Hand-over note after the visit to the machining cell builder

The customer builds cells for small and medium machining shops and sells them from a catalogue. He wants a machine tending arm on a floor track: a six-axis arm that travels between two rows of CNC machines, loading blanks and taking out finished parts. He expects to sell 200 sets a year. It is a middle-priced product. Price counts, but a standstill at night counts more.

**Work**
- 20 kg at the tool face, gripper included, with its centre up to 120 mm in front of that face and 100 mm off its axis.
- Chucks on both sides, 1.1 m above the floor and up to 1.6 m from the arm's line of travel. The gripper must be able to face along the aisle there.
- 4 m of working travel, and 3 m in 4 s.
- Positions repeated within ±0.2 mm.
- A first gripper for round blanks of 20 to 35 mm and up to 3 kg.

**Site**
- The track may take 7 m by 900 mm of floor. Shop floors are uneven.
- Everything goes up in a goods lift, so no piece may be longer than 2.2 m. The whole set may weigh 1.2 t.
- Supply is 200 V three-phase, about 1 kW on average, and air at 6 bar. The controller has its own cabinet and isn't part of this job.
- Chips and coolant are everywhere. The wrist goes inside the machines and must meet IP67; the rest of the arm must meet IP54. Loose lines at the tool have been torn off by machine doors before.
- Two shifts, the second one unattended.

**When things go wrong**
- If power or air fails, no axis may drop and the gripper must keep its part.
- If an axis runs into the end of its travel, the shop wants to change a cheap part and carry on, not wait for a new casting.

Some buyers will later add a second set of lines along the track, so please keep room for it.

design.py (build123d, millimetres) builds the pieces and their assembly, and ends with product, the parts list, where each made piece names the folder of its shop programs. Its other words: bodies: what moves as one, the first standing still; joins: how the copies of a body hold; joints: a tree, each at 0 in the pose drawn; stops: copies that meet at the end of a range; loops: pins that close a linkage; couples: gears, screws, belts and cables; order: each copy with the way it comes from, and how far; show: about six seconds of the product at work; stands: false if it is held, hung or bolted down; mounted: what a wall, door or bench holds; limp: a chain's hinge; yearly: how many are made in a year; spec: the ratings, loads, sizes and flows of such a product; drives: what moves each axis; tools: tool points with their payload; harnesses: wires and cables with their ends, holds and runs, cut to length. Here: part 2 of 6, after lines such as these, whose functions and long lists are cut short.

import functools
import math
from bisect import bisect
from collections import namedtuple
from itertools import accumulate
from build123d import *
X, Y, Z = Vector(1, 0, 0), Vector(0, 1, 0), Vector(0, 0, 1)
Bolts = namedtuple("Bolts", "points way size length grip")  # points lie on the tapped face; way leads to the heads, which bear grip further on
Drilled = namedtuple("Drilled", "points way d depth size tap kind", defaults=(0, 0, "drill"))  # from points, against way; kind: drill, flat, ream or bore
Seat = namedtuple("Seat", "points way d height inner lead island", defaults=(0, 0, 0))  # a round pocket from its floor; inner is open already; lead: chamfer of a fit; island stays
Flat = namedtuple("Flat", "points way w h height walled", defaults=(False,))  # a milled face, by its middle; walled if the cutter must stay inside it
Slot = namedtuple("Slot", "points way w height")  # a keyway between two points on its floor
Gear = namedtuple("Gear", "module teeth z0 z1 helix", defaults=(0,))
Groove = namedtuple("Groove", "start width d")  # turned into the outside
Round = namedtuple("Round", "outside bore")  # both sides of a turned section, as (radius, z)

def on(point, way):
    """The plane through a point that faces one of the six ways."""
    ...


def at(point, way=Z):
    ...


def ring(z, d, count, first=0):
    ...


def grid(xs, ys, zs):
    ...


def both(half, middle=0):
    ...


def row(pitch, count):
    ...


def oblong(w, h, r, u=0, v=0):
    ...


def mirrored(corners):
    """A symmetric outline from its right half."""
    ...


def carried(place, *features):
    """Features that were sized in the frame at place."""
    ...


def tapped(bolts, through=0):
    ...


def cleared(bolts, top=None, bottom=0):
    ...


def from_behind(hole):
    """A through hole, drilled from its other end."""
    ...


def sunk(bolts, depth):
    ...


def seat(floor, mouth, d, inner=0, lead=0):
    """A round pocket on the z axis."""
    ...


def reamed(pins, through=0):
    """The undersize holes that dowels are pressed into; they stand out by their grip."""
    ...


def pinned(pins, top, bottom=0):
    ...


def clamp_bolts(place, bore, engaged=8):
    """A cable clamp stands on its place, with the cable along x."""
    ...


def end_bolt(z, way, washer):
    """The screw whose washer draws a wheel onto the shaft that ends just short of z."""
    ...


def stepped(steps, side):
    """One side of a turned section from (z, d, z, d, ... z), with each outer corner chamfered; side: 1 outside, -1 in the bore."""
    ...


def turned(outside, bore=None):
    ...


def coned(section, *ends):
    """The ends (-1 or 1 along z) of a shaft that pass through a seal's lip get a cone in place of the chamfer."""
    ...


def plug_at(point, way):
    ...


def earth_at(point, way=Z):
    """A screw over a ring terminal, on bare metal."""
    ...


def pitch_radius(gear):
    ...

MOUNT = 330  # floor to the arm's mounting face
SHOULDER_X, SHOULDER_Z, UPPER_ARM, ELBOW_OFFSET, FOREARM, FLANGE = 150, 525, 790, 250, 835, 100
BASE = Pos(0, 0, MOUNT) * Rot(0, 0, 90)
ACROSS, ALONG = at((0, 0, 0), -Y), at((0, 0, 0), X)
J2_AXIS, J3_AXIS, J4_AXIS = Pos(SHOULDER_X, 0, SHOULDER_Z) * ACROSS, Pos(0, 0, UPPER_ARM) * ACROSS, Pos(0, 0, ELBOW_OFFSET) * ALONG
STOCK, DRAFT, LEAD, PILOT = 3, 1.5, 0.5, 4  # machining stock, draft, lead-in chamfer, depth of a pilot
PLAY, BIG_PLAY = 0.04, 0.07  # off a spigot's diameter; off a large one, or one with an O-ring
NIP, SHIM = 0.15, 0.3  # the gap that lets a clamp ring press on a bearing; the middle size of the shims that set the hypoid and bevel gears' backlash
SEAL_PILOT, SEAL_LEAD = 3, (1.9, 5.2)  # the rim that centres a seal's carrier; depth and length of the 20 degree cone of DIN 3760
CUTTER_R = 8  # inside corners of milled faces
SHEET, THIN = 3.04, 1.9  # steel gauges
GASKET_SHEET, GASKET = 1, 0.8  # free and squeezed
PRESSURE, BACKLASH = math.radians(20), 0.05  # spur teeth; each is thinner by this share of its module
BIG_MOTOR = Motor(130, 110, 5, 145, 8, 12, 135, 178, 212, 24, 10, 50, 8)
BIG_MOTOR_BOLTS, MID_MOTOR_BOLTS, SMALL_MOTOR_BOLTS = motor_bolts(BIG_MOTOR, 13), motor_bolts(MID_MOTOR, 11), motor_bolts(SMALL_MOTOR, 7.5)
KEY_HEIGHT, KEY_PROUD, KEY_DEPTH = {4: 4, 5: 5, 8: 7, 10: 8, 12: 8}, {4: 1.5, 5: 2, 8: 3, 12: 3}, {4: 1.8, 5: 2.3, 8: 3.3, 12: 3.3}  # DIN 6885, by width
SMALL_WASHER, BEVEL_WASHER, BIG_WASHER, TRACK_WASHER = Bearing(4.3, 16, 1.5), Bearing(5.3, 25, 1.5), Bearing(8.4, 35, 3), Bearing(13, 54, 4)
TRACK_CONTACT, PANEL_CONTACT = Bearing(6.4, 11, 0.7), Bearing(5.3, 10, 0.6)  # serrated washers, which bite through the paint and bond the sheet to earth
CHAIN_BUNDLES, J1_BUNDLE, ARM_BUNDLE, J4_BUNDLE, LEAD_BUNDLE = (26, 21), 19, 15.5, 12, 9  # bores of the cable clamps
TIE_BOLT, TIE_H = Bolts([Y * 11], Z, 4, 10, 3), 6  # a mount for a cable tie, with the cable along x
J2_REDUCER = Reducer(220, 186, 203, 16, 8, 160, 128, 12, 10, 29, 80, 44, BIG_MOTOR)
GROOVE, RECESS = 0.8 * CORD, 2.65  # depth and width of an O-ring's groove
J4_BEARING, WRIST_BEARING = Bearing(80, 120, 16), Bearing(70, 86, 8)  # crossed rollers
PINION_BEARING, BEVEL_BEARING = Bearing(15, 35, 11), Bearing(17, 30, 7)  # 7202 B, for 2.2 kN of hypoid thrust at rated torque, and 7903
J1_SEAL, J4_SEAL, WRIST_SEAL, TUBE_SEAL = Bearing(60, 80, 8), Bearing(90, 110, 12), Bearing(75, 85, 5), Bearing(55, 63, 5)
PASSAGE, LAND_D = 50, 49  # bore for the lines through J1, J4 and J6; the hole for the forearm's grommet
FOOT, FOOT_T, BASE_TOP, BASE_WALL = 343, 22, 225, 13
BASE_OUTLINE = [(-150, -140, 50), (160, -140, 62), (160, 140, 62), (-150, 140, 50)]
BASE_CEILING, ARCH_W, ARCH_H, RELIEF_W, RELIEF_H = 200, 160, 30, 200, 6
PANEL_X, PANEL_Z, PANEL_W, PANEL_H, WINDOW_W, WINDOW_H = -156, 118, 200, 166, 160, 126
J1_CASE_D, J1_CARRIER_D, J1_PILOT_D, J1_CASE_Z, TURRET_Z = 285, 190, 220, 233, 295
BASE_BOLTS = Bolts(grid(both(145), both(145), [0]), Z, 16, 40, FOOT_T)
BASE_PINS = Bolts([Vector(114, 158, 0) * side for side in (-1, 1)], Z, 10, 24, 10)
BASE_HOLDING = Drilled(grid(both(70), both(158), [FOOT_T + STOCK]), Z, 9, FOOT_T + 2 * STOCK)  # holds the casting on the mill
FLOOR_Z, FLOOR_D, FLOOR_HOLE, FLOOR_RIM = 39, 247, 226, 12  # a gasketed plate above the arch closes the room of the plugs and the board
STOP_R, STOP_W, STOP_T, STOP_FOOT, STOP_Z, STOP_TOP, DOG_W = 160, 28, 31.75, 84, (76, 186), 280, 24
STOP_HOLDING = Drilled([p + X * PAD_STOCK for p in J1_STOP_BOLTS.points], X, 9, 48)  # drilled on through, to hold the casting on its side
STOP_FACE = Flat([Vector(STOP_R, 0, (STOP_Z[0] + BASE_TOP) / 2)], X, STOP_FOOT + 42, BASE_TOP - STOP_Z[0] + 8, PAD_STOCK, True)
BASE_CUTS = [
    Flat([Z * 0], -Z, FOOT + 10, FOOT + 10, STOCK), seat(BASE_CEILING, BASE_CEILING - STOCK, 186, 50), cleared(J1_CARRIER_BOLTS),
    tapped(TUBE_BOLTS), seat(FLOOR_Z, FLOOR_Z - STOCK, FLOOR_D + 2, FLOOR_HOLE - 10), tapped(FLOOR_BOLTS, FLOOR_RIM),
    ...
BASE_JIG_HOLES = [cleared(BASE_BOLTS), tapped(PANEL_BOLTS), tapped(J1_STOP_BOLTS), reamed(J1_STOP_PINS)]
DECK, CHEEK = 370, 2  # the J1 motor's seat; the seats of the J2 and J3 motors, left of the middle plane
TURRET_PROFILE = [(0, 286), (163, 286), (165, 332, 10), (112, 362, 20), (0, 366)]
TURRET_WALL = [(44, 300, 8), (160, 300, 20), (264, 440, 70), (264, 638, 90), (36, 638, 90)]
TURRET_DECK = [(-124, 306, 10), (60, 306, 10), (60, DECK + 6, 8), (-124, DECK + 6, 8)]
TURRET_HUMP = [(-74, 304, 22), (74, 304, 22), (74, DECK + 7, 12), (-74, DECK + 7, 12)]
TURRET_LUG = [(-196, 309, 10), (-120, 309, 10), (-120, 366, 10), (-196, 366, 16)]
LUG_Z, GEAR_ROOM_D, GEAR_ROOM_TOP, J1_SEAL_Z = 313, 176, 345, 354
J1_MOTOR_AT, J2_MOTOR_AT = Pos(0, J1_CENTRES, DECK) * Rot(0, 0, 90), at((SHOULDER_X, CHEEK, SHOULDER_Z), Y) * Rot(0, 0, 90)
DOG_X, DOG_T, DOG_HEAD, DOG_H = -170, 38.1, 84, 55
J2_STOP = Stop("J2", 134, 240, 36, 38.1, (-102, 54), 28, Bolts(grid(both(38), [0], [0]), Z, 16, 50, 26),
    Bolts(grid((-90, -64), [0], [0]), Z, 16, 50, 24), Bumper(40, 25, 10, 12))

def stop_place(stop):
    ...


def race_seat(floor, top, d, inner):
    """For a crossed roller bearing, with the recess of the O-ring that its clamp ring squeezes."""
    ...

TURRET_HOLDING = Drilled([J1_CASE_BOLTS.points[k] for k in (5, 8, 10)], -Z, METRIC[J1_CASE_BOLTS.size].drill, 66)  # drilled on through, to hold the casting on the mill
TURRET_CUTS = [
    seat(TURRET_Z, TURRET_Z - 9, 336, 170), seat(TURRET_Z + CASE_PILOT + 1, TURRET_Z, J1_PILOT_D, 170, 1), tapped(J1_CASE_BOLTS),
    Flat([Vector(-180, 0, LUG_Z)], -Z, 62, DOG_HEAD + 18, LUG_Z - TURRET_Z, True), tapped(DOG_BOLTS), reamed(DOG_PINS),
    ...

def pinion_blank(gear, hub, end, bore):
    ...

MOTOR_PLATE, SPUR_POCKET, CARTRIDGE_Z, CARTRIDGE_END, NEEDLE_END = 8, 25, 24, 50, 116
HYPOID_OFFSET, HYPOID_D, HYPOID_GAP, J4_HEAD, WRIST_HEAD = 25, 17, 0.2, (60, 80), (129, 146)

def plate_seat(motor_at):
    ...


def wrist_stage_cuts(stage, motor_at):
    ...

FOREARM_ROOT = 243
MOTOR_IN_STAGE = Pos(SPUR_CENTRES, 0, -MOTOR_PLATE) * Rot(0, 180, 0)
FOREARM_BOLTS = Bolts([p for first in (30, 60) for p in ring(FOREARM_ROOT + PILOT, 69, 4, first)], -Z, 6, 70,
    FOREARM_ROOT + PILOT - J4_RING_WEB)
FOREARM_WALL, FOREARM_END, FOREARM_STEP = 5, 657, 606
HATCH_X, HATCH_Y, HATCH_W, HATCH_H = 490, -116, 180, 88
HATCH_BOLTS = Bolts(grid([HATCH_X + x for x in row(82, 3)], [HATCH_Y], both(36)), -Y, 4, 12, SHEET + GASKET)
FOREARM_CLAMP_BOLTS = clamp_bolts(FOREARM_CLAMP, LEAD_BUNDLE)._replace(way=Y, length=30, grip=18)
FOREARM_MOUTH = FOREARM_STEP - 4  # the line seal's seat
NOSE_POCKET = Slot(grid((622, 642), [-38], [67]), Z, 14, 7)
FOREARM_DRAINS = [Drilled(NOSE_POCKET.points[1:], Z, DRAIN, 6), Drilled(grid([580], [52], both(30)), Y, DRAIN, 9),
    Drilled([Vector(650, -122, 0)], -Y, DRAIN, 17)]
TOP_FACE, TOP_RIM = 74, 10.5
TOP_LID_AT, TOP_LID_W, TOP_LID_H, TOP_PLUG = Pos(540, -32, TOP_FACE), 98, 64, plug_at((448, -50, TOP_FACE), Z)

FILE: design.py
TOP_LID_BOLTS, TOP_WINDOW = Bolts(grid(both(41), both(24), [0]), Z, 4, 10, SHEET + GASKET), oblong(66, 36, 10)

# ---------------------------------------------------------------- wrist, sized from its centre
WRIST_FACE = FOREARM_END + MOTOR_PLATE - FOREARM
WRIST_FLANGE = [(-124, -72, 16), (-12, -72, 12), (-12, 72, 12), (-124, 72, 16)]
WRIST_ROWS = [(-168, -126, -38, -55, 55, 5, 0), (-140, -126, -41, -55, 55, 5, 0), (-105, -124, -62, -53, 53, 5, 0),
    (-70, -119, -67, -49, 49, 5, 0), (-20, -116, -69, -50, 50, 5, 0)]
WRIST_D, WRIST_IN, WRIST_OUT, WRIST_LID_T, RING_ROOM = 118, 66, 117, 6.35, 100
J5_PINION_Y, J6_PINION_Y, STAGE_LEAN = 94, 97, 11
J5_STAGE = at((WRIST_FACE, -J5_PINION_Y, -HYPOID_OFFSET), X) * Rot(0, 0, -STAGE_LEAN)
J6_STAGE = at((WRIST_FACE, -J6_PINION_Y, HYPOID_OFFSET), X) * Rot(0, 0, STAGE_LEAN)
J5_MOTOR_AT, J6_MOTOR_AT = J5_STAGE * MOTOR_IN_STAGE * Rot(0, 0, -STAGE_LEAN), J6_STAGE * MOTOR_IN_STAGE * Rot(0, 0, STAGE_LEAN)
WRIST_BOLTS = Bolts([Vector(FOREARM_END - FOREARM, y, z) for y, half in ((-107, 63), (-22, 61), (-22, 36)) for z in both(half)], X, 6, 30,
    MOTOR_PLATE + 11)
WRIST_PLATE_BOLTS = Bolts(grid([WRIST_FACE], [-113], both(50)), -X, 4, 12, 3.5)
WRIST_PINS = Bolts(grid([FOREARM_END - FOREARM], [-22], both(48.5)), X, 5, 24, MOTOR_PLATE + 7)
WRIST_PLATE_CUTS = [*plate_seat(J5_MOTOR_AT), *plate_seat(J6_MOTOR_AT),
                    sunk(WRIST_PLATE_BOLTS, MOTOR_PLATE - WRIST_PLATE_BOLTS.grip), cleared(WRIST_PLATE_BOLTS),
                    cleared(WRIST_BOLTS, MOTOR_PLATE), pinned(WRIST_PINS, MOTOR_PLATE)]
RETAINER_D, RETAINER_T, RETAINER_CIRCLE, RACE_LIP = 112, 8, 102, 80
J5_RACE_END = WRIST_IN + WRIST_BEARING.width
RETAINER_HOLES = [p for p in ring(0, RETAINER_CIRCLE, 12) if abs(p.Y) > 1]  # none where the head's side is milled flat
J5_RETAINER_BOLTS = Bolts([p + Z * WRIST_IN for p in RETAINER_HOLES], -Z, 4, 12, 4)
WRIST_LID_BOLTS = Bolts(ring(WRIST_OUT, 109, 6), Z, 4, 16, WRIST_LID_T + GASKET)
WRIST_PLUGS = [plug_at(point, Z) for point in ring(WRIST_OUT + GASKET + WRIST_LID_T, 66, 2, 75)]
WRIST_LID_HOLES = [cleared(WRIST_LID_BOLTS, bottom=GASKET), *(tapped(plug, WRIST_LID_T) for plug in WRIST_PLUGS)]
WRIST_CUTS = [
    Flat([Vector(WRIST_FACE, -68, 0)], -X, 126, 154, 6), *wrist_stage_cuts(J5_STAGE, J5_MOTOR_AT), *wrist_stage_cuts(J6_STAGE, J6_MOTOR_AT),
    tapped(WRIST_PLATE_BOLTS),
    *carried(ALONG, seat(WRIST_FACE + 18, WRIST_FACE, PASSAGE + 6)),
    from_behind(cleared(WRIST_BOLTS, bottom=MOTOR_PLATE)), from_behind(pinned(WRIST_PINS, WRIST_BOLTS.grip, MOTOR_PLATE + 1)),
    *[Flat([Vector(WRIST_FACE + 11 + 9, -68, side * 56)], Z * side, 18, 130, 16, True) for side in (1, -1)],
    Flat([Vector(WRIST_FACE + 11 + 9, -30, 0)], Y, 18, 160, 19, True),  # seats for the screw heads
    *carried(ACROSS, seat(WRIST_OUT, WRIST_OUT + 6, WRIST_D + 6, 86), seat(J5_RACE_END + 3, WRIST_OUT, RING_ROOM, 70),
        tapped(WRIST_LID_BOLTS),
             seat(WRIST_IN - SEAL_PILOT, WRIST_IN - 8, WRIST_D + 6, 70), seat(WRIST_IN + NIP, WRIST_IN - SEAL_PILOT, RETAINER_D, 70, 0.3),
             *race_seat(J5_RACE_END, WRIST_IN, WRIST_BEARING.od, 70),
             seat(J5_RACE_END + 4, J5_RACE_END, RACE_LIP, 70), tapped(J5_RETAINER_BOLTS))]
FOREARM_CUTS = [
    Flat([Vector(HATCH_X, HATCH_Y, 0)], -Y, HATCH_W + 16, HATCH_H + 16, 6, True), tapped(HATCH_BOLTS),
    Flat([Vector(FOREARM_END, -67, 0)], X, 126, 160, 7), *carried(Pos(FOREARM, 0, 0), tapped(WRIST_BOLTS), reamed(WRIST_PINS)),
    *carried(TOP_LID_AT, Flat([Z * 0], Z, TOP_LID_W + 16, TOP_LID_H + 16, STOCK, True), tapped(TOP_LID_BOLTS, TOP_RIM)),
    Seat(TOP_PLUG.points, Z, 40, STOCK), tapped(TOP_PLUG, 12),
    sunk(FOREARM_CLAMP_BOLTS, STOCK), cleared(FOREARM_CLAMP_BOLTS), NOSE_POCKET, *FOREARM_DRAINS,
    *carried(ALONG, seat(FOREARM_MOUTH, FOREARM_END, PASSAGE + 6), seat(FOREARM_MOUTH - 8, FOREARM_MOUTH, LAND_D),
             seat(FOREARM_ROOT, FOREARM_ROOT - 7, 118, 44), seat(FOREARM_ROOT + PILOT, FOREARM_ROOT, J4_SEAL.bore, 44, LEAD),
             tapped(FOREARM_BOLTS))]

# ---------------------------------------------------------------- wrist head, J6 and tool
HEAD_SIDE, HEAD_FRONT, HEAD_BACK, HEAD_FLOOR, HEAD_BORE, FLANGE_BACK, HUB_D, HUB_PILOT = 50, 62, 18, 26.5, 94, 16, 98, 79
BEVEL_MODULE, BEVEL_PINION_TEETH, BEVEL_RING_TEETH, BEVEL_FACE, BEVEL_BACKLASH = 2, 36, 44, 10, 0.03  # 2.3 minutes of arc at the flange
BEVEL_ADDENDUM, BEVEL_DEDENDUM = BEVEL_MODULE, 1.25 * BEVEL_MODULE
BEVEL_PINION_BACK, HUB_END, HUB_STEP, J6_RING_WEB, J6_RING_BACK = 47.5, 80, J5_RACE_END + SHIM - NIP, 109, 115
BEVEL_SLEEVE = HEAD_SIDE + BEVEL_BEARING.width, HUB_END - BEVEL_BEARING.width
HUB_PLACES = ring(HEAD_SIDE, 88, 18, 50)[:14]  # the J6 bore takes the rest of the circle
HUB_PINS = Bolts(HUB_PLACES[2::9], Z, 5, 14, 6)
HUB_BOLTS = Bolts([p for p in HUB_PLACES if p not in HUB_PINS.points], Z, 4, 12, 3)
J5_RING_BOLTS = Bolts(ring(HUB_STEP, 54, 8), Z, 5, 12, HUB_END - HUB_STEP)
J6_RACE, FLANGE_STEP, BEVEL_WEB, BEVEL_HUB_END = 78, 46, 33, 52
J6_RACE_END = J6_RACE + WRIST_BEARING.width
J6_BOLTS = Bolts([p + Z * HEAD_FRONT for p in RETAINER_HOLES], Z, 4, 35, J6_RACE_END + 4 - HEAD_FRONT)
BEVEL_RING_BOLTS = Bolts(ring(FLANGE_STEP, 62.5, 12), -Z, 3, 20, FLANGE_STEP - BEVEL_WEB)
TOOL_CIRCLE = 63
TOOL_BOLTS = Bolts(ring(FLANGE, TOOL_CIRCLE, 8, 22.5), Z, 5, 16, 8.5)
HEAD_CUTS = [
    *carried(ALONG, seat(HEAD_FRONT, HEAD_FRONT + 6, RETAINER_D + 8, 80), seat(HEAD_FLOOR, HEAD_FRONT, HEAD_BORE, 48, LEAD),
        seat(HEAD_FLOOR - TUBE_SEAL.width, HEAD_FLOOR, TUBE_SEAL.od, 48, 0.3),
             seat(HEAD_BACK - 6, HEAD_FLOOR - TUBE_SEAL.width, TUBE_SEAL.bore + 3, 40), tapped(J6_BOLTS)),
    *carried(ACROSS, Flat([Vector(6, 0, HEAD_SIDE)], Z, 126, 112, 7), seat(33.5, HEAD_SIDE, HUB_PILOT, 0, LEAD), tapped(HUB_BOLTS),
        reamed(HUB_PINS))]
J5_HUB = turned((HEAD_SIDE - PILOT, HUB_PILOT - PLAY, HEAD_SIDE, HUB_D, WRIST_IN - RETAINER_T - 1, WRIST_SEAL.bore, WRIST_IN, WRIST_BEARING.bore,
                 HUB_STEP, 40 - PLAY, HUB_END),
                (HEAD_SIDE - PILOT, 72, BEVEL_PINION_BACK + 1, BEVEL_BEARING.od, BEVEL_SLEEVE[0], 27, BEVEL_SLEEVE[1], BEVEL_BEARING.od,
                 HUB_END))
J5_HUB_CUTS = [sunk(HUB_BOLTS, 4), cleared(HUB_BOLTS), pinned(HUB_PINS, HUB_BOLTS.grip + 4), tapped(J5_RING_BOLTS)]
RETAINER = turned((0, RETAINER_D - PLAY, RETAINER_T), (0, RACE_LIP, RETAINER_T - WRIST_SEAL.width, WRIST_SEAL.od, RETAINER_T))
RETAINER_BOLTS = J5_RETAINER_BOLTS._replace(points=RETAINER_HOLES, way=Z)
RETAINER_CUTS = [sunk(RETAINER_BOLTS, RETAINER_T - RETAINER_BOLTS.grip), cleared(RETAINER_BOLTS)]
J6_HOUSING_CUTS = [cleared(J6_BOLTS, J6_RACE_END - HEAD_FRONT)]
J6_HOUSING = turned((HEAD_FRONT - 8, HEAD_BORE - BIG_PLAY, HEAD_FRONT, RETAINER_D, J6_RACE + 4, WRIST_D, J6_RACE_END + SEAL_PILOT),
                    (HEAD_FRONT - 8, RACE_LIP, J6_RACE, WRIST_BEARING.od, J6_RACE_END - GROOVE, WRIST_BEARING.od + 2 * RECESS,
                        J6_RACE_END - NIP, RETAINER_D, J6_RACE_END + SEAL_PILOT))
J6_GROOVE = Groove(HEAD_FRONT - 5.5, RECESS, HEAD_BORE - 2 * GROOVE)
TOOL_FLANGE = coned(turned((FLANGE_BACK, TUBE_SEAL.bore, FLANGE_STEP, WRIST_BEARING.bore, J6_RACE_END, WRIST_SEAL.bore, FLANGE),
    (FLANGE_BACK, PASSAGE, FLANGE)), -1, 1)  # the passage is the pilot, so the face is no ISO 9409 one
TOOL_PINS = Bolts(ring(FLANGE, TOOL_CIRCLE, 1), Z, 5, 14, 6)
TOOL_FLANGE_CUTS = [tapped(TOOL_BOLTS), reamed(TOOL_PINS), tapped(BEVEL_RING_BOLTS)]
J6_SPACER = turned((BEVEL_HUB_END, WRIST_SEAL.bore + 1, J6_RACE), (BEVEL_HUB_END, WRIST_BEARING.bore + 0.2, J6_RACE))  # ground to the ring's mounting distance


def bevel_point(teeth, mate, across, up):
    """A point at the large end of a tooth gap on +x, from the pitch point; the cones' apex is the origin."""
    pitch = Vector(teeth, 0, mate) * (BEVEL_MODULE / 2)
    return pitch + Y * across + Y.cross(pitch).normalized() * up


def bevel_tips(teeth, mate):
    """Small and large end of the tip cone, as (radius, z)."""
    tip = bevel_point(teeth, mate, 0, BEVEL_ADDENDUM)
    return [(round(tip.X * k, 2), round(tip.Z * k, 2)) for k in (1 - BEVEL_FACE / tip.length, 1)]


PINION_TIPS, RING_TIPS = bevel_tips(BEVEL_PINION_TEETH, BEVEL_RING_TEETH), bevel_tips(BEVEL_RING_TEETH, BEVEL_PINION_TEETH)
BEVEL_HEEL, BEVEL_RING_BACK, BEVEL_RECESS, BEVEL_CUT = 64, 41, 70, (0.72, 1.12)  # the gaps run between these shares of the cone distance
BEVEL_SHAFT = Round([*PINION_TIPS, (BEVEL_HEEL / 2, BEVEL_PINION_BACK), (12, BEVEL_PINION_BACK),
    *stepped((0, 24, HEAD_SIDE - SHIM, BEVEL_BEARING.bore, J6_RING_WEB - 0.5), 1)[2:]], [(0, PINION_TIPS[0][1]), (0, J6_RING_WEB - 0.5)])
BEVEL_RING = Round(RING_TIPS + stepped((0, 2 * RING_TIPS[1][0], BEVEL_RING_BACK, WRIST_SEAL.bore + 1, BEVEL_HUB_END), 1)[2:],
                   stepped((RING_TIPS[0][1], BEVEL_RECESS, BEVEL_WEB, TUBE_SEAL.bore + 1, FLANGE_STEP - NIP, WRIST_BEARING.bore + PLAY,
                       BEVEL_HUB_END), -1))
BEVEL_KEY = Slot(grid([BEVEL_BEARING.bore / 2 - 3], [0], both(8.5, 94)), X, 5, 3)
BEVEL_END_BOLT = end_bolt(J6_RING_WEB, Z, BEVEL_WASHER)

GRIPPER_Z, GRIPPER_W, GRIPPER_T, GRIPPER_H, JAW_X, JAW_W, JAW_STROKE, JAW_TOP, FINGER_TIP = FLANGE + 14, 104, 56, 60, (14,
    50), 22, 12, 180, 226
ADAPTER = turned((FLANGE - PILOT, PASSAGE - PLAY, FLANGE, 100, GRIPPER_Z), (FLANGE - PILOT, 40, GRIPPER_Z))
GRIPPER_BOLTS, GRIPPER_PORTS = Bolts(grid(both(38), both(21), [GRIPPER_Z]), Z, 5, 60, 51), grid(both(5), [-4], [GRIPPER_Z - 22])
# On the gripper's back, in the adapter's bore: check valves that shut the air in, and the sensor that tells open, gripped and empty
HOLDING_BOLTS, JAW_SENSOR = Bolts(grid(both(13), [-4], [GRIPPER_Z]), -Z, 3, 20, 14), Bolts([Vector(0, 10, GRIPPER_Z)], -Z, 8, 16, 0)
SENSOR_SOCKET, LINE_GRIP_Z, GRIPPER_HOLES = Z * 6, 32, [tapped(HOLDING_BOLTS), tapped(JAW_SENSOR)]
ADAPTER_CUTS = [sunk(TOOL_BOLTS, 5.5), cleared(TOOL_BOLTS), pinned(TOOL_PINS, GRIPPER_Z - FLANGE),
    tapped(GRIPPER_BOLTS, GRIPPER_Z - FLANGE)]
FINGER, FINGER_BOLTS = (JAW_X, both(JAW_W / 2), (JAW_TOP, FINGER_TIP)), Bolts(grid((34, 44), [0], [JAW_TOP]), Z, 5, 20, 10)
FINGER_CUTS = [Flat([Vector(46, 0, JAW_TOP + FINGER_BOLTS.grip)], Z, 34, 44, FINGER_TIP - JAW_TOP - FINGER_BOLTS.grip, True),
    seat(FINGER_TIP - 25, FINGER_TIP, 42, 22), cleared(FINGER_BOLTS)]

# ---------------------------------------------------------------- track, along y
BAY, SECTION, TRACK_START = 960, 1920, -2080
SECTIONS = [TRACK_START + SECTION * (k + 0.5) for k in range(3)]
BAYS = [y + offset for y in SECTIONS for offset in both(BAY / 2)]
TRACK_END = TRACK_START + SECTION * len(SECTIONS)
# Rails and racks bridge the joints of the beam; half lengths make up both ends.
JOINTS, RACK_YS = [y + SECTION / 2 for y in SECTIONS[:-1]], [y + BAY / 2 for y in BAYS[:-1]]
SHORT_RAIL_YS, SHORT_RACK_YS = (BAYS[0], BAYS[-1]), (TRACK_START + BAY / 4, TRACK_END - BAY / 4)
DATUM_H, SADDLE_LIP, RACK_GAP = 4.5, 5, 0.4  # the shoulders that the right rail, racks and blocks lie against; a rack is so much short, and is set by a gauge rack
FOOT_Z, PLATE_T, BEAM_W, BEAM_H, BEAM_WALL, BEAM_R, BEAM_TOP, RAIL_Z = 30, 15.88, 350, 150, 8, 16, 180, 200
FOOT_PLATE = [(-255, -120, 10), (255, -120, 10), (305, -30, 10), (305, 30, 10), (255, 120, 10), (-255, 120, 10), (-305, 30, 10),
    (-305, -30, 10)]
JACK_FOOT_D = 70
JACK_BOLTS, ANCHORS = Bolts(grid(both(226), both(75), [FOOT_Z]), Z, 16, 60, 41), Bolts(grid(both(268), [0], [0]), Z, 16, 0, FOOT_Z)
RAIL_X, RAIL_W, RAIL_H, RAIL_WAIST, RAIL_PITCH = 152, 28, 26, 20.5, 80  # profile rail 30
BLOCK_W, BLOCK_L, BLOCK_CAP, BLOCK_GAP, BLOCK_H, BLOCK_Y = 60, 70, 14, 6, 45, 155
RAIL_BOLTS, RAIL_CAP = Bolts(grid([0], row(RAIL_PITCH, SECTION // RAIL_PITCH), [0]), Z, 8, 25, 14), (14, 3.5)
RACK_PITCH, RACK_X, RACK_SIZE = 10, 217, 29  # module 3, helical: 240 mm a turn
TRACK_PINION = Gear(3, 24, -86, -57, -math.degrees(math.acos(3 * math.pi / RACK_PITCH)))
RACK_TIP = RACK_X + TRACK_PINION.module
RACK_XS, RACK_ZS = (RACK_TIP - RACK_SIZE, RACK_TIP), (RAIL_Z, RAIL_Z + RACK_SIZE)
RACK_BOLTS = Bolts(grid([201], row(120, 8), [RAIL_Z]), Z, 8, 35, 20)
RACK_HOLE = 10  # leaves 1 mm each way to set the pitch; a short rack's four screws then hold 10 kN by friction, against the drive's 3.9 kN
LEFT_BAR, RIGHT_BAR = (-177, -127), (127, 212)  # each a bay long, as the mill takes them
RIGHT_DATUM = RAIL_X + RAIL_W / 2, RACK_XS[0]  # the left rail has no shoulder, and is set parallel to the right one
# A key across each joint of the beam brings the shoulders into line; its keyways are milled with them
BEAM_KEY = Slot(grid([199], both(35), [RAIL_Z - KEY_HEIGHT[10] - 0.5]), Z, 10, KEY_HEIGHT[10] + 0.5)
BAR_KEYWAYS = [BEAM_KEY._replace(points=[p - Y * end, Vector(p.X, -end, p.Z)]) for p, end in zip(BEAM_KEY.points, both(BAY / 2))]
# The end stops. Two buffers take the carriage's 240 J and the drive's push in 50 mm, with about 18 kN.
END_T, STAND_OFF_BAR, BUFFER_D, BUFFER_L, BUFFER_Z = 25.4, 50, 80, 80, 298.5
STAND_OFF = (both(STAND_OFF_BAR / 2, RAIL_X), (SHEET, SHEET + STAND_OFF_BAR), (60, RAIL_Z + 5))
BEAM_CAP = mirrored([(STAND_OFF[0][1], FOOT_Z, BEAM_R), (STAND_OFF[0][1], STAND_OFF[2][1], 2), (STAND_OFF[0][0], STAND_OFF[2][1], 2),
    (STAND_OFF[0][0], BEAM_TOP, 5)])
END_BOLTS = Bolts(grid([*both(12, -RAIL_X), *both(12, RAIL_X)], [0], [(BEAM_TOP + RAIL_Z) / 2]), Y, 10, 100, STAND_OFF[1][1] + END_T)
END_PLATE = mirrored([(195, 60, 10), (195, 342, 10), (100, 342, 10), (100, BEAM_TOP, 20)])
BUFFERS = Bolts(grid(both(RAIL_X), [STAND_OFF[1][1]], [BUFFER_Z]), -Y, 12, 22, 0)
END_PLATE_HOLES = [cleared(END_BOLTS, bottom=STAND_OFF[1][1]), tapped(BUFFERS, END_T)]
STAND_OFF_HOLES = cleared(END_BOLTS._replace(points=END_BOLTS.points[2:]), STAND_OFF[1][1])
SPLICE_T, SPLICE_ROWS, SPLICE_HOLES = 9.53, (68, 142), (60, 120)
SPLICE_L, SPLICE_H, SPLICE_SHIM = 290, 116, THIN  # a shim under each half is picked to take up the step between the rolled walls
SPLICE_BOLTS = Bolts(grid([BEAM_W / 2], [side * y for side in (-1, 1) for y in SPLICE_HOLES], SPLICE_ROWS), X, 8, 20, SPLICE_SHIM + SPLICE_T)
SPLICE_PINS = Bolts(grid([BEAM_W / 2], both(sum(SPLICE_HOLES) / 2), SPLICE_ROWS), X, 10, 20, 12)
SPLICE_REAMED = pinned(SPLICE_PINS, SPLICE_BOLTS.grip, SPLICE_SHIM)
BRACKET_Y, BRACKET_T, BRACKET_TOP, BRACKET_TIP, BRACKET_SHELF = -300, 6.35, 150, 508, 368
BRACKET_WEB = [(BEAM_W / 2 + 20, 66), (270, 66), (BRACKET_TIP, 120), (BRACKET_TIP, 129), (BRACKET_SHELF - 8, 129), (280, 146), (235, 160),
    (BEAM_W / 2 + 20, 160)]
BRACKET_BOLTS = Bolts(grid([BEAM_W / 2], [42], (84, 140)), X, 8, 16, BRACKET_T)
TROUGH_T, TROUGH_X = 2.66, 70
TROUGH = [(side * x, z) for side in (-1, 1) for x, z in ((117, 263), (85, 263), (85, BEAM_TOP + TROUGH_T / 2))[::-side]]
TROUGH_BOLTS = Bolts(grid(both(TROUGH_X), both(400), [BEAM_TOP]), Z, 6, 12, TROUGH_T + TRACK_CONTACT.width)
FLAG, FLAG_YS = [(-BEAM_W / 2 - SHEET / 2, 126), (-BEAM_W / 2 - SHEET / 2, 176), (-258, 176)], (-225, SECTION / 2 - sum(SPLICE_HOLES) / 2)
FLAG_SPAN = (-45, 240)  # each flag opens a switch 230 before the buffers, and keeps it open up to them
FLAG_BOLTS = Bolts(grid([-BEAM_W / 2], both((SPLICE_HOLES[1] - SPLICE_HOLES[0]) / 2), SPLICE_ROWS[1:]), -X, 8, 12, SHEET)
HALF_TURN = Rot(0, 0, 180)
BEAM_HOLES = [tapped(bolts, BEAM_WALL) for bolts in (
    *(carried(turn, SPLICE_BOLTS._replace(points=grid([BEAM_W / 2], [end for y in SPLICE_HOLES for end in both(SECTION / 2 - y)],
        SPLICE_ROWS)))[0] for turn in (Pos(), HALF_TURN)),
    *(f for y in both(BAY / 2) for f in carried(Pos(0, y), TROUGH_BOLTS, *carried(Pos(0, BRACKET_Y), BRACKET_BOLTS))),
    *carried(Pos(0, FLAG_YS[0]), FLAG_BOLTS))]
BEAM_HOLES += [carried(turn, reamed(SPLICE_PINS._replace(points=grid([BEAM_W / 2], both((SECTION - sum(SPLICE_HOLES)) / 2), SPLICE_ROWS))))[0]
    for turn in (Pos(), HALF_TURN)]


def within(bolts, length):
    """The screws of a rail or rack of this length."""
    return bolts._replace(points=[p for p in bolts.points if abs(p.Y) < length / 2])


def rack_cuts(length):
    bolts = within(RACK_BOLTS, length)
    return [sunk(bolts, RACK_SIZE - bolts.grip), cleared(bolts)._replace(d=RACK_HOLE)]


def seat_bar_holes(side):
    through = carried(Pos(side * RAIL_X, 0, RAIL_Z), within(RAIL_BOLTS, BAY)) + [RACK_BOLTS] * (side > 0)
    ends = [END_BOLTS._replace(points=[p + way * BAY / 2 for p in END_BOLTS.points if p.X * side > 0], way=way) for way in (Y, -Y)]
    return [tapped(bolts, RAIL_Z - BEAM_TOP) for bolts in through] + [tapped(bolts) for bolts in ends]


# ---------------------------------------------------------------- carriage
CARRIAGE_W, CARRIAGE_Y, CARRIAGE_Z, RISER_Z, RISER = 526, (-210, 440), 286, 311, oblong(416, 400, 8)
END_ROOM = BUFFER_L - STAND_OFF_BAR  # the buffer's face plate is as thick as the beam's cap
TRAVEL = (TRACK_START + END_ROOM - CARRIAGE_Y[0], TRACK_END - END_ROOM - CARRIAGE_Y[1])
BLOCK_PLACES = [turn * Pos(RAIL_X, y, RAIL_Z) for turn in (Pos(), HALF_TURN) for y in both(BLOCK_Y)]
BLOCK_BOLTS, WIPER_BOLTS = Bolts(grid(both(20), both(20), [BLOCK_H]), Z, 8, 30, 21), Bolts(grid(both(22), [BLOCK_L / 2], [22]), Y, 3, 20,
    BLOCK_CAP)
BLOCK_HOLES = [tapped(BLOCK_BOLTS), tapped(WIPER_BOLTS), *carried(HALF_TURN, tapped(WIPER_BOLTS))]
SADDLE = ((-BLOCK_W / 2, 63), both(52), (BLOCK_H - SADDLE_LIP, CARRIAGE_Z - RAIL_Z))
SADDLE_BOLTS = Bolts(grid([44], both(30), [CARRIAGE_Z - RAIL_Z]), Z, 12, 65, MOUNT - CARRIAGE_Z)
SADDLE_CUTS = [Flat([Vector(-7, 0, BLOCK_H + BLOCK_BOLTS.grip)], Z, 70, 124, SADDLE[2][1] - BLOCK_H - BLOCK_BOLTS.grip, True),
    cleared(BLOCK_BOLTS), tapped(SADDLE_BOLTS), Flat([Vector(-5, 0, BLOCK_H)], -Z, BLOCK_W + 10, 124, SADDLE_LIP, True)]
GEARBOX_AT, GEARBOX_W, GEARBOX_H, GEARBOX_PILOT, GEARBOX_SHAFT, GEARBOX_COLLAR = Pos(RACK_X + pitch_radius(TRACK_PINION), 340,
    CARRIAGE_Z), 142, 150, 130, 40, -42
TRACK_MOTOR_AT = GEARBOX_AT * Pos(0, 0, GEARBOX_H) * HALF_TURN
TRACK_PINION_BLANK, TRACK_PINION_BOLT, GEARBOX_KEY = pinion_blank(TRACK_PINION, 62, GEARBOX_COLLAR,
    GEARBOX_SHAFT), end_bolt(TRACK_PINION.z0, -Z, TRACK_WASHER), 12
DRIVE_PLATE, DRIVE_PLATE_T = oblong(206, 176, 8, -27), MOUNT - RISER_Z
GEARBOX_BOLTS = Bolts(ring(0, 165, 4, 45), -Z, 10, 25, 8)
TRACK_MOTOR_BOLTS = carried(Pos(0, 0, GEARBOX_H), BIG_MOTOR_BOLTS)[0]
GEARBOX_HOLES = [tapped(GEARBOX_BOLTS), tapped(TRACK_MOTOR_BOLTS)]
DRIVE_BOLTS = Bolts(grid((-116, -90), both(70), [0]), Z, 10, 40, RISER_Z - CARRIAGE_Z)
NOZZLE, NOZZLE_H = Bolts([Vector(RACK_X, 224, RISER_Z)], Z, 6, 8, 0), 30  # drips on the rack
PINION_GUARD, PINION_GUARD_Z = [(-28, -48), (48, -48), (48, 48), (-28, 48)], (-102, -29)
PINION_GUARD_BOLTS = Bolts(grid([66], both(28), [-DRIVE_PLATE_T]), -Z, 5, 10, SHEET)

DRIVE_PLATE_CUTS = [seat(-DRIVE_PLATE_T - 0.5, 0, GEARBOX_PILOT, 110, 1), tapped(DRIVE_BOLTS, DRIVE_PLATE_T),
    sunk(GEARBOX_BOLTS, DRIVE_PLATE_T - GEARBOX_BOLTS.grip), cleared(GEARBOX_BOLTS), tapped(PINION_GUARD_BOLTS)]
CARRIAGE = [(-CARRIAGE_W / 2, CARRIAGE_Y[0], 6), (CARRIAGE_W / 2, CARRIAGE_Y[0], 6), (CARRIAGE_W / 2, 246, 6), (180, 246, 10),
    (180, CARRIAGE_Y[1], 6), (-CARRIAGE_W / 2, CARRIAGE_Y[1], 6)]
TOW_ARM_AT, TOW_ARM_X, TOW_ARM_SIZE, TOW_ARM_LEG, TOW_ARM_T = Pos(0, -56, CARRIAGE_Z) * Rot(180, 0, 0), (190, 502), 40, 20, 4
TOW_ARM_BOLTS = Bolts(grid((226, 250), [22], [0]), Z, 8, 16, TOW_ARM_T)
LUBRICATOR_AT, LUBRICATOR_BOLTS, LUBRICATOR_PORT = Pos(-196, 246, RISER_Z), Bolts(grid(both(46), [0], [0]), Z, 6, 16, 6), Vector(46, 0, 70)
SWITCH_PLACES, SWITCH_H = [Pos(-238, y, CARRIAGE_Z) for y in (310, 370)], 104
SWITCH_BOLTS, SWITCH_SOCKET = Bolts(grid([0], both(16), [0]), Z, 5, 35, RISER_Z - CARRIAGE_Z), Z * (RISER_Z - CARRIAGE_Z + 8)
SWITCH_CLAMP, CARRIAGE_TIES = Pos(-125, 330, RISER_Z), (Pos(108, 256, RISER_Z) * Rot(0, 0, 35), Pos(140, 222, RISER_Z) * Rot(0, 0, 20))
# The energy chain lies in the trough behind the carriage. Its ends are sized from their pins.
# It carries itself over its longest span of 2.6 m, on stop pegs that meet when it is straight; its load pulls the camber out
CHAIN_PITCH, CHAIN_W, CHAIN_H, CHAIN_WALL, CHAIN_PIN, CHAIN_FOOT = 67, 120, 50, 5, 14, (-60, -30)
CHAIN_PEG, CHAIN_PEG_R, CHAIN_PLAY, CHAIN_LANES = 8, 17, 0.3, (26, -26)  # a divider parts the power lane from the signal lane
LOWER_LINKS, BENT_PINS, UPPER_LINKS = 14, 6, 25
CHAIN_LINKS = LOWER_LINKS + BENT_PINS - 1 + UPPER_LINKS
CHAIN_RISE, CHAIN_SEAT = CHAIN_PITCH / math.tan(math.pi / 2 / BENT_PINS), 19.5
ANCHOR_T, ANCHOR_Y, TOWER_T, TOWER_Y = 6.35, BAYS[2] + BAY / 2, 6.35, 400
ANCHOR_Z = BEAM_TOP + TROUGH_T + ANCHOR_T
MOVING_END = Pos(0, TOWER_Y + 64, ANCHOR_Z + CHAIN_SEAT + CHAIN_RISE)
FIXED_END = MOVING_END * Pos(0, (UPPER_LINKS - LOWER_LINKS) * CHAIN_PITCH, -CHAIN_RISE)
CHAIN_CLAMP, CHAIN_BOLTS = Pos(0, -78, -CHAIN_SEAT) * Rot(0, 0, 90), Bolts(grid(both(44), [sum(CHAIN_FOOT) / 2], [-CHAIN_SEAT]), Z,
    5, 10, 4)
TRACK_CLAMP_BOLTS = Bolts(grid([0], row(48, 3), [0]), Z, 5, 45, 2 * CHAIN_SEAT + 0.5)
ANCHOR_BOLTS = TROUGH_BOLTS._replace(points=grid(both(TROUGH_X), both(BAY / 2 - 400, ANCHOR_Y), [BEAM_TOP]), length=20,
    grip=TROUGH_BOLTS.grip + ANCHOR_T)
INLET_AT, INLET_BOLTS = Pos(0, ANCHOR_Y + 160, ANCHOR_Z), Bolts(grid(both(69), both(36), [0]), Z, 5, 12, 6)
INLET_GLANDS = grid(CHAIN_LANES, [76], [CHAIN_SEAT])
TRACK_EARTH, CARRIAGE_EARTH = earth_at((68, ANCHOR_Y + 310, ANCHOR_Z)), earth_at((100, 320, RISER_Z))
CHAIN_END_BOLTS = [CHAIN_BOLTS, *carried(CHAIN_CLAMP, TRACK_CLAMP_BOLTS)]
ANCHOR_HOLES = [cleared(ANCHOR_BOLTS, TROUGH_T + ANCHOR_T, TROUGH_T),
    *(tapped(bolts, ANCHOR_T) for bolts in (TRACK_EARTH, *carried(INLET_AT, INLET_BOLTS), *carried(FIXED_END, *CHAIN_END_BOLTS)))]
TOWER_HOLES = [tapped(bolts, TOWER_T) for bolts in carried(MOVING_END, *CHAIN_END_BOLTS)]
TOWER = [(-138, RISER_Z + TOWER_T / 2), (-80, RISER_Z + TOWER_T / 2), (-80, ANCHOR_Z + CHAIN_RISE - TOWER_T / 2),
    (64, ANCHOR_Z + CHAIN_RISE - TOWER_T / 2)]
TOWER_BOLTS = Bolts(grid([-122], both(20, TOWER_Y), [RISER_Z]), Z, 8, 20, TOWER_T)
CARRIAGE_HOLES = [*(carried(place, cleared(SADDLE_BOLTS, RISER_Z - CARRIAGE_Z))[0] for place in BLOCK_PLACES),
    carried(GEARBOX_AT, cleared(DRIVE_BOLTS))[0]._replace(d=12),  # wide, to set the backlash
                  *carried(TOW_ARM_AT, tapped(TOW_ARM_BOLTS)), tapped(TOWER_BOLTS), tapped(CARRIAGE_EARTH),
                  tapped(NOZZLE)._replace(depth=RISER_Z - CARRIAGE_Z),
                  tapped(clamp_bolts(SWITCH_CLAMP, LEAD_BUNDLE)), *(carried(place, tapped(TIE_BOLT))[0] for place in CARRIAGE_TIES),
                  *carried(LUBRICATOR_AT, tapped(LUBRICATOR_BOLTS)),
                  *(hole for place in SWITCH_PLACES
                      for hole in carried(place, cleared(SWITCH_BOLTS), Drilled([Z * SWITCH_BOLTS.grip], Z, 16, SWITCH_BOLTS.grip)))]
RISER_HOLES = [*(carried(place, cleared(SADDLE_BOLTS, bottom=RISER_Z - CARRIAGE_Z))[0] for place in BLOCK_PLACES),
    *carried(BASE, tapped(BASE_BOLTS, MOUNT - RISER_Z), reamed(BASE_PINS, MOUNT - RISER_Z + 1))]


# ---------------------------------------------------------------- sculpted bodies
def outline_at(x, y0, y1, z0, z1, n, mid, slope, side):
    """The outline across X at x: y0 to y1 wide at height mid, z0 to z1 high. n: 2 an ellipse, 3 full, 6 nearly square; (above, below) if they differ. Both halves lean in from mid by slope, the draft."""
    y, half, edges = (y0 + y1) / 2, (y1 - y0) / 2, []
    for high, power in zip((z1 - mid, z0 - mid), n if isinstance(n, tuple) else (n, n)):
        if abs(high) < 1e-6:
            edges.append(Edge.make_line((x, y1, mid), (x, y0, mid)))
            continue
        lean = min(slope * abs(high), 0.6 * half)
        turns = [k * math.pi / 400 for k in range(401)]
        rise = [abs(math.sin(t)) ** (2 / power) if 0 < k < 400 else 0 for k, t in enumerate(turns)]
        fine = [Vector(x, y + (half - lean * r) * math.copysign(abs(math.cos(t)) ** (2 / power), math.cos(t)), mid + high * r)
            for t, r in zip(turns, rise)]
        run = [0, *accumulate((b - a).length for a, b in zip(fine, fine[1:]))]
        spots = [(bisect(run, s := run[-1] * k / 12) - 1, s) for k in range(1, 12)]
        points = [fine[0], *(fine[i] + (fine[i + 1] - fine[i]) * ((s - run[i]) / (run[i + 1] - run[i])) for i, s in spots), fine[-1]]
        ways = [Vector(0, -lean, way * high).normalized() * (run[-1] / 12) for way in (1, -1)]
        edges.append(Edge.make_spline(points, ways, parameters=list(range(13)), scale=False))
    return Wire([edges[side < 0], Edge.make_line((x, y0, mid), (x, y1, mid))] if side else edges)


def rounded(s, depth, how):
    """Rows that close the end s over depth: a "dome", a barrel about "y" or "z" (which narrows at its tip, for draft), or "flat" with an edge of that radius."""
    x, y0, y1, z0, z1, n, mid = s
    y, out = (y0 + y1) / 2, []
    for f in (0.12, 0.2, 0.3, 0.4, 0.5, 0.6, 0.7, 0.8, 0.87, 0.93, 0.97, 0.99, 1):
        fy, fz = {"dome": (f, f), "y": (1, f), "z": (f, 1 - (1 - f) ** 4 * 1.3), "flat": (1, 1)}[how]
        edge = abs(depth) * (1 - f) * (how == "flat")
        out.append((x + depth * (1 - math.sqrt(1 - f * f)), y + (y0 - y) * fy + edge, y + (y1 - y) * fy - edge,
            mid + (z0 - mid) * fz + edge, mid + (z1 - mid) * fz - edge, n, mid))
    return out


def even(rows):
    """Rows at even steps, on curves that pass through the given ones and never overshoot them: a loft through uneven sections bulges."""
    flat = [(*r[:5], *(r[5] if isinstance(r[5], tuple) else (r[5], r[5])), r[6]) for r in rows]
    steps = [math.hypot(b[0] - a[0], max(abs(v - u) for u, v in zip(a[1:5], b[1:5]))) for a, b in zip(flat, flat[1:])]
    rates = [[(v - u) / h for u, v in zip(a, b)] for a, b, h in zip(flat, flat[1:], steps)]
    slopes = [rates[0], *([2 * p * q / (p + q) if p * q > 0 else 0 for p, q in zip(a, b)] for a, b in zip(rates, rates[1:])), rates[-1]]
    out, count = [], min(max(round(sum(steps) / 15), 20), 40)
    for i in range(count):
        s, k = i * sum(steps) / (count - 1), 0
        while k < len(steps) - 1 and s > steps[k]:
            s, k = s - steps[k], k + 1
        t, h = s / steps[k], steps[k]
        r = [(1 + 2 * t) * (1 - t) ** 2 * a + t * (1 - t) ** 2 * h * p + t * t * (3 - 2 * t) * b + t * t * (t - 1) * h * q
            for a, b, p, q in zip(flat[k], flat[k + 1], slopes[k], slopes[k + 1])]
        out.append((*r[:5], (r[5], r[6]), r[7]))
    return out


def laid(rows, wall, start, end, past):
    rows = [(*r[:5], r[5] if len(r) > 5 else 2.5, r[6] if len(r) > 6 else (r[3] + r[4]) / 2) for r in rows]
    if wall:
        slope = lambda k, i: (rows[min(k + 1, len(rows) - 1)][i] - rows[max(k - 1, 0)][i]) / (rows[min(k + 1,
            len(rows) - 1)][0] - rows[max(k - 1, 0)][0])
        rows = [(r[0], *(r[i] + wall * math.hypot(1, slope(k, i)) * (1 if i % 2 else -1) for i in range(1, 5)), *r[5:])
            for k, r in enumerate(rows)]
    for way, how in ((1, start), (-1, end)):
        first, rest = (rows[0], rows[1:]) if way > 0 else (rows[-1], rows[-2::-1])
        first = (first[0] + way * (wall if how else -past * bool(wall)), *first[1:])
        rows = ((rounded(first, way * max(how[0] - wall, 1), how[1]) if how else [first]) + rest)[::way]
    return even(rows)


def body(rows, wall=0.0, start=None, end=None, side=0, past=1.0, draft=1.5, at=Plane.XY):
    """A smooth solid along X through rows (x, y0, y1, z0, z1, n, mid); n and mid may be left off; mid = z0 (a flat bottom) is for solid bodies with square or dome ends only.
    start, end: (depth, "dome", "y", "z" or "flat") closes that end inside the first or last x, round or with an edge radius, and the next row lies further in than depth; None cuts it square and leaves it open.
    With wall: the room inside, which runs past an open end. side: 1 or -1 gives only what lies above or below mid; a room then reaches 1 past it, so that a half shell is the one less the other. at: where X, Y and Z lie."""
    rows = [(*r[:6], r[6] - side * bool(wall)) for r in laid(rows, wall, start, end, past)]
    near = [(rows[max(k - 1, 0)], rows[min(k + 1, len(rows) - 1)]) for k in range(len(rows))]
    steep = [min(math.hypot(1, max(abs(b[1] - a[1]), abs(b[2] - a[2])) / (b[0] - a[0])), 4) for a, b in near]
    return Solid.make_loft([at * outline_at(*r, math.tan(math.radians(draft)) * s, side) for r, s in zip(rows, steep)])


# ---------------------------------------------------------------- features
def polygon(corners):
    """A face from corners (u, v) or (u, v, radius)."""
    with BuildSketch() as sketch:
        with BuildLine():
            Polyline(*[c[:2] for c in corners], close=True)
        make_face()
        for corner in corners:
            if len(corner) > 2:
                fillet(sketch.vertices().sort_by_distance((*corner[:2], 0))[0], corner[2])
    return sketch.face()


def grown(corners, by):
    """An anticlockwise outline, moved outward."""
    out = []
    for before, here, after in zip(corners[-1:] + corners[:-1], corners, corners[1:] + corners[:1]):
        a, b = (Vector(q[1] - p[1], p[0] - q[0]).normalized() for p, q in ((before, here), (here, after)))
        shift = (a + b) * (by / (1 + a.dot(b)))
        out.append((here[0] + shift.X, here[1] + shift.Y, max(here[2] + math.copysign(1, a.cross(b).Z) * by, 1)))
    return out


def slab(plane, corners, *heights, edge=0, draft=DRAFT):
    """An outline drawn from its plane to one height or two, with draft and rounded ends."""
    with BuildPart() as block:
        for height in heights:
            loft([plane * polygon(corners), plane.offset(height) * polygon(grown(corners, -abs(height) * math.tan(math.radians(draft))))],
                ruled=True)
        for height in heights if edge else ():
            fillet(block.faces().sort_by(Axis(plane.origin, plane.z_dir * height))[-1].edges(), edge)
    return block.part


def prism(plane, corners, height):
    return Solid.extrude(plane * polygon(corners), plane.z_dir * height)


def brick(xs, ys, zs):
    return Solid.make_box(xs[1] - xs[0], ys[1] - ys[0], zs[1] - zs[0], Plane((xs[0], ys[0], zs[0])))


def rod(d, start, way, length):
    return Solid.make_cylinder(d / 2, length, on(start, way))


def spun(profile):
    """A profile (radius, z) revolved about z."""
    return Solid.revolve(Plane.XZ * polygon(profile), 360, Axis.Z)


def boss(d, start, end, edge=3):
    """A drafted boss on the z axis, d across at its end."""
    return spun([(0, start), (d / 2 + abs(end - start) * math.tan(math.radians(2)), start), (d / 2, end, edge), (0, end)])


def revolved(section):
    return spun(section.outside + section.bore[::-1])


def bent(plane, path, t, span, radius=1):
    """Sheet along a path of square bends, drawn on its middle line; the inside radius is counted in thicknesses."""
    sides = []
    for side in (1, -1):
        normals = [Vector(q[1] - p[1], p[0] - q[0]).normalized() * side for p, q in zip(path, path[1:])]
        line = []
        for k, point in enumerate(path):
            a, b = normals[max(k - 1, 0)], normals[min(k, len(normals) - 1)]
            corner = Vector(point) + (a + b) * (t / 2 / (1 + a.dot(b)))
            turn = a.cross(b).Z * side
            line.append((corner.X, corner.Y, t * (radius + 0.5 + turn / 2)) if turn else (corner.X, corner.Y))
        sides.append(line)
    return prism(plane.offset(span[0]), sides[0] + sides[1][::-1], span[1] - span[0])


def tooth_outline(gear):
    """Involute teeth of 20 degrees, one of them on +x; the blank gives their tips."""
    pitch, pressure = pitch_radius(gear), math.atan(math.tan(PRESSURE) / math.cos(math.radians(gear.helix)))
    base, tip, root = pitch * math.cos(pressure), pitch + 1.1 * gear.module, pitch - 1.25 * gear.module
    unwound = lambda r: math.tan(math.acos(base / r)) - math.acos(base / r)
    half = lambda r: math.degrees((math.pi - 2 * BACKLASH) / 2 / gear.teeth + unwound(pitch) - unwound(max(r, base)))
    point = lambda r, angle: Vector(r, 0).rotate(Axis.Z, angle)
    radii, edges = [max(base, root) + (tip - max(base, root)) * k / 4 for k in range(5)], []
    for middle in (360 * k / gear.teeth for k in range(gear.teeth)):
        for side in (-1, 1):
            edges.append(Edge.make_spline([point(r, middle + side * half(r)) for r in radii]))
            if base > root:
                edges.append(Edge.make_line(point(root, middle + side * half(root)), point(base, middle + side * half(base))))
        edges.append(Edge.make_three_point_arc(*(point(tip, middle + side * half(tip)) for side in (-1, 0, 1))))
        edges.append(Edge.make_three_point_arc(*(point(root, middle + turn)
            for turn in (half(root), 180 / gear.teeth, 360 / gear.teeth - half(root)))))
    return Face(Wire(edges))


def keyway(shaft, key, zs):
    return brick((0, shaft / 2 + KEY_DEPTH[key]), both(key / 2), zs)


def key_bar(key, length):
    """DIN 6885 A, lying on z = 0 along x."""
    return prism(Plane.XY, oblong(length, key, key / 2 - 0.01), KEY_HEIGHT[key])


def cutter(cut):
    """What a feature takes away, at the origin."""
    if isinstance(cut, Flat):
        return prism(Plane.XY, oblong(cut.w, cut.h, CUTTER_R), cut.height + 1)
    if isinstance(cut, Slot):
        b = on(cut.points[0], cut.way).to_local_coords(cut.points[1])
        return Pos(b / 2) * prism(Plane((0, 0, 0), x_dir=b), oblong(b.length + cut.w, cut.w, cut.w / 2 - 0.01), cut.height + 1)
    r = cut.d / 2
    if isinstance(cut, Seat):
        core, top = max(min(cut.inner / 2 - 3, r - 2 * CUTTER_R), cut.island / 2), cut.height + 1
        mouth = [(r, cut.height - cut.lead), (r + cut.lead, cut.height), (r + cut.lead, top)] if cut.lead else [(r, top)]
        return spun([(core, 0), (r, 0), *mouth, (core, top)])
    point = r / math.tan(math.radians(59)) if cut.kind in ("drill", "ream") else 0
    wall = [(cut.size / 2, 0), (cut.size / 2, -cut.tap), (r, -cut.tap)] if cut.size else [(r, 0)]
    return spun([(0, 0), *wall, *([(r, -cut.depth)] if cut.depth > cut.tap else []), (0, -cut.depth - point)])


def machine(*cuts):
    """Takes milled faces, seats and holes out of the piece being built."""
    for cut in cuts:
        tool = cutter(cut)
        add([at(p, cut.way) * tool for p in cut.points[:1 if isinstance(cut, Slot) else None]], mode=Mode.SUBTRACT)


def machined(blank, cuts):
    with BuildPart() as piece:
        add(blank)
        machine(*cuts)
    return piece.part


# ---------------------------------------------------------------- castings
@functools.cache
def base_skin():
    with BuildPart() as base:
        floor = Plane.XY.offset(-STOCK)
        add(slab(floor, BASE_OUTLINE, BASE_TOP, edge=14))
        add(slab(floor, oblong(FOOT, FOOT, 28), FOOT_T + 2 * STOCK - 1, edge=4))
        fillet(base.faces().filter_by(Plane.XY).sort_by(Axis.Z)[1].inner_wires()[0].edges(), 5)
        add(slab(floor, oblong(60, PANEL_W + 16, 12, PANEL_X + 22), PANEL_Z + PANEL_H / 2 + 8, edge=4))  # pad for the connector panel
        add(slab(floor, oblong(50, STOP_FOOT + 22, 12, STOP_R - 17), BASE_TOP - 6, edge=4))  # rib that carries the J1 stop
        add(boss(J1_CARRIER_D + 26, BASE_TOP - 10, BASE_TOP + PILOT + STOCK))
    return base.part


@functools.cache
def base_room():
    with BuildPart() as room:
        add(slab(Plane.XY.offset(-STOCK - 30), grown(BASE_OUTLINE, 1 - BASE_WALL), BASE_CEILING + 30, edge=14))
        add(brick((STOP_R - 38, STOP_R), both(STOP_FOOT / 2), (STOP_Z[0], BASE_TOP)), mode=Mode.SUBTRACT)  # metal behind the stop's screws
        add(plate(Plane.XY.offset(FLOOR_Z - STOCK), 2 * FOOT, FLOOR_RIM + STOCK, windows=[FLOOR_HOLE]), mode=Mode.SUBTRACT)  # rim for the floor plate
        add(boss(52, BASE_CEILING - 20, BASE_TOP + 30))
        add(prism(on((-120, 0, PANEL_Z), -X), oblong(WINDOW_W, WINDOW_H, 14), 60))
        add(prism(Plane.YZ.offset(-FOOT / 2 - 10), oblong(ARCH_W, 2 * ARCH_H, 10), FOOT + 20))
        add(prism(Plane.XZ.offset(-FOOT / 2 - 10), oblong(RELIEF_W, 30, 4, 0, RELIEF_H - 15), FOOT + 20))
        add(brick((PANEL_X - 24, PANEL_X), both(PANEL_W / 2 + 12), (ARCH_H - 2, BASE_TOP)))  # the core forms the faces for the panel and the stop without draft
        add(brick((STOP_R, STOP_R + 20), both(STOP_FOOT / 2 + 16), (ARCH_H - 2, BASE_TOP)))
    return room.part


def make_base():
    with BuildPart() as base:
        add(base_skin())
        add(base_room(), mode=Mode.SUBTRACT)
        machine(BASE_HOLDING, STOP_HOLDING, *BASE_CUTS, STOP_FACE, *BASE_JIG_HOLES)
    return base.part


def motor_pad(motor):
    return slab(Plane.XY.offset(-1), oblong(motor.frame + 2, motor.frame + 2, 8), STOCK + 1, draft=10)


LEVEL, SIDEWAYS = Rot(90, 0, 0), Rot(0, 0, -90) * Rot(90, 0, 0)  # for a parting at z = 0, and an end that looks along x or -y


def end_draft(x, way):
    """What is taken off the square end of a loft, so that it leans away from the parting at y = 0."""
    return prism(Plane.XY.offset(-500),
        [(x, 0), (x - 4.4 * way, 200), (x + 20 * way, 200), (x + 20 * way, -200), (x - 4.4 * way, -200)], 1000)


@functools.cache
def turret_skin():
    with BuildPart() as turret:
        add(spun(TURRET_PROFILE) - Rot(0, -90, 0) * end_draft(TURRET_Z - 5.6, -1))
        add(slab(Plane.XZ, TURRET_WALL, J2_REDUCER.wall - CHEEK - 3, edge=6))
        add(slab(Plane.XZ, TURRET_WALL, -CHEEK))
        add(J2_MOTOR_AT * motor_pad(BIG_MOTOR))
        add(J2_AXIS * boss(J2_REDUCER.od + 1, 20, J2_REDUCER.wall - CHEEK + STOCK))
        add(J2_AXIS * stop_place(J2_STOP) * Pos(J2_STOP.bolts.points[1]) * boss(48, -J2_STOP.face, STOCK))  # ear for the stop's rear screw
        add(slab(Plane.XZ, TURRET_HUMP, -174, 20, edge=6))
        add(slab(Plane.XZ, TURRET_DECK, 112, -24, edge=4))
        add(slab(Plane.XZ, TURRET_LUG, *both(DOG_HEAD / 2 + 4), edge=6))
        add(J2_AXIS * boss(170, 60, 24, 6), mode=Mode.SUBTRACT)  # grease room behind the reducer
        add(J2_AXIS * spun([(0, -10), (49, -10), (48, 0), (49, 26), (0, 26)]), mode=Mode.SUBTRACT)
    return turret.part


@functools.cache
def turret_room():
    """The centre gear's room and the cable tube's way."""
    return spun([(0, TURRET_Z - 50), (GEAR_ROOM_D / 2, TURRET_Z - 50), (GEAR_ROOM_D / 2, GEAR_ROOM_TOP, 4), (33, GEAR_ROOM_TOP),
        (33, DECK + 40), (0, DECK + 40)])


def make_turret():
    with BuildPart() as turret:
        add(turret_skin())
        add(turret_room(), mode=Mode.SUBTRACT)
        machine(*TURRET_CUTS, TURRET_HOLDING)
    return turret.part
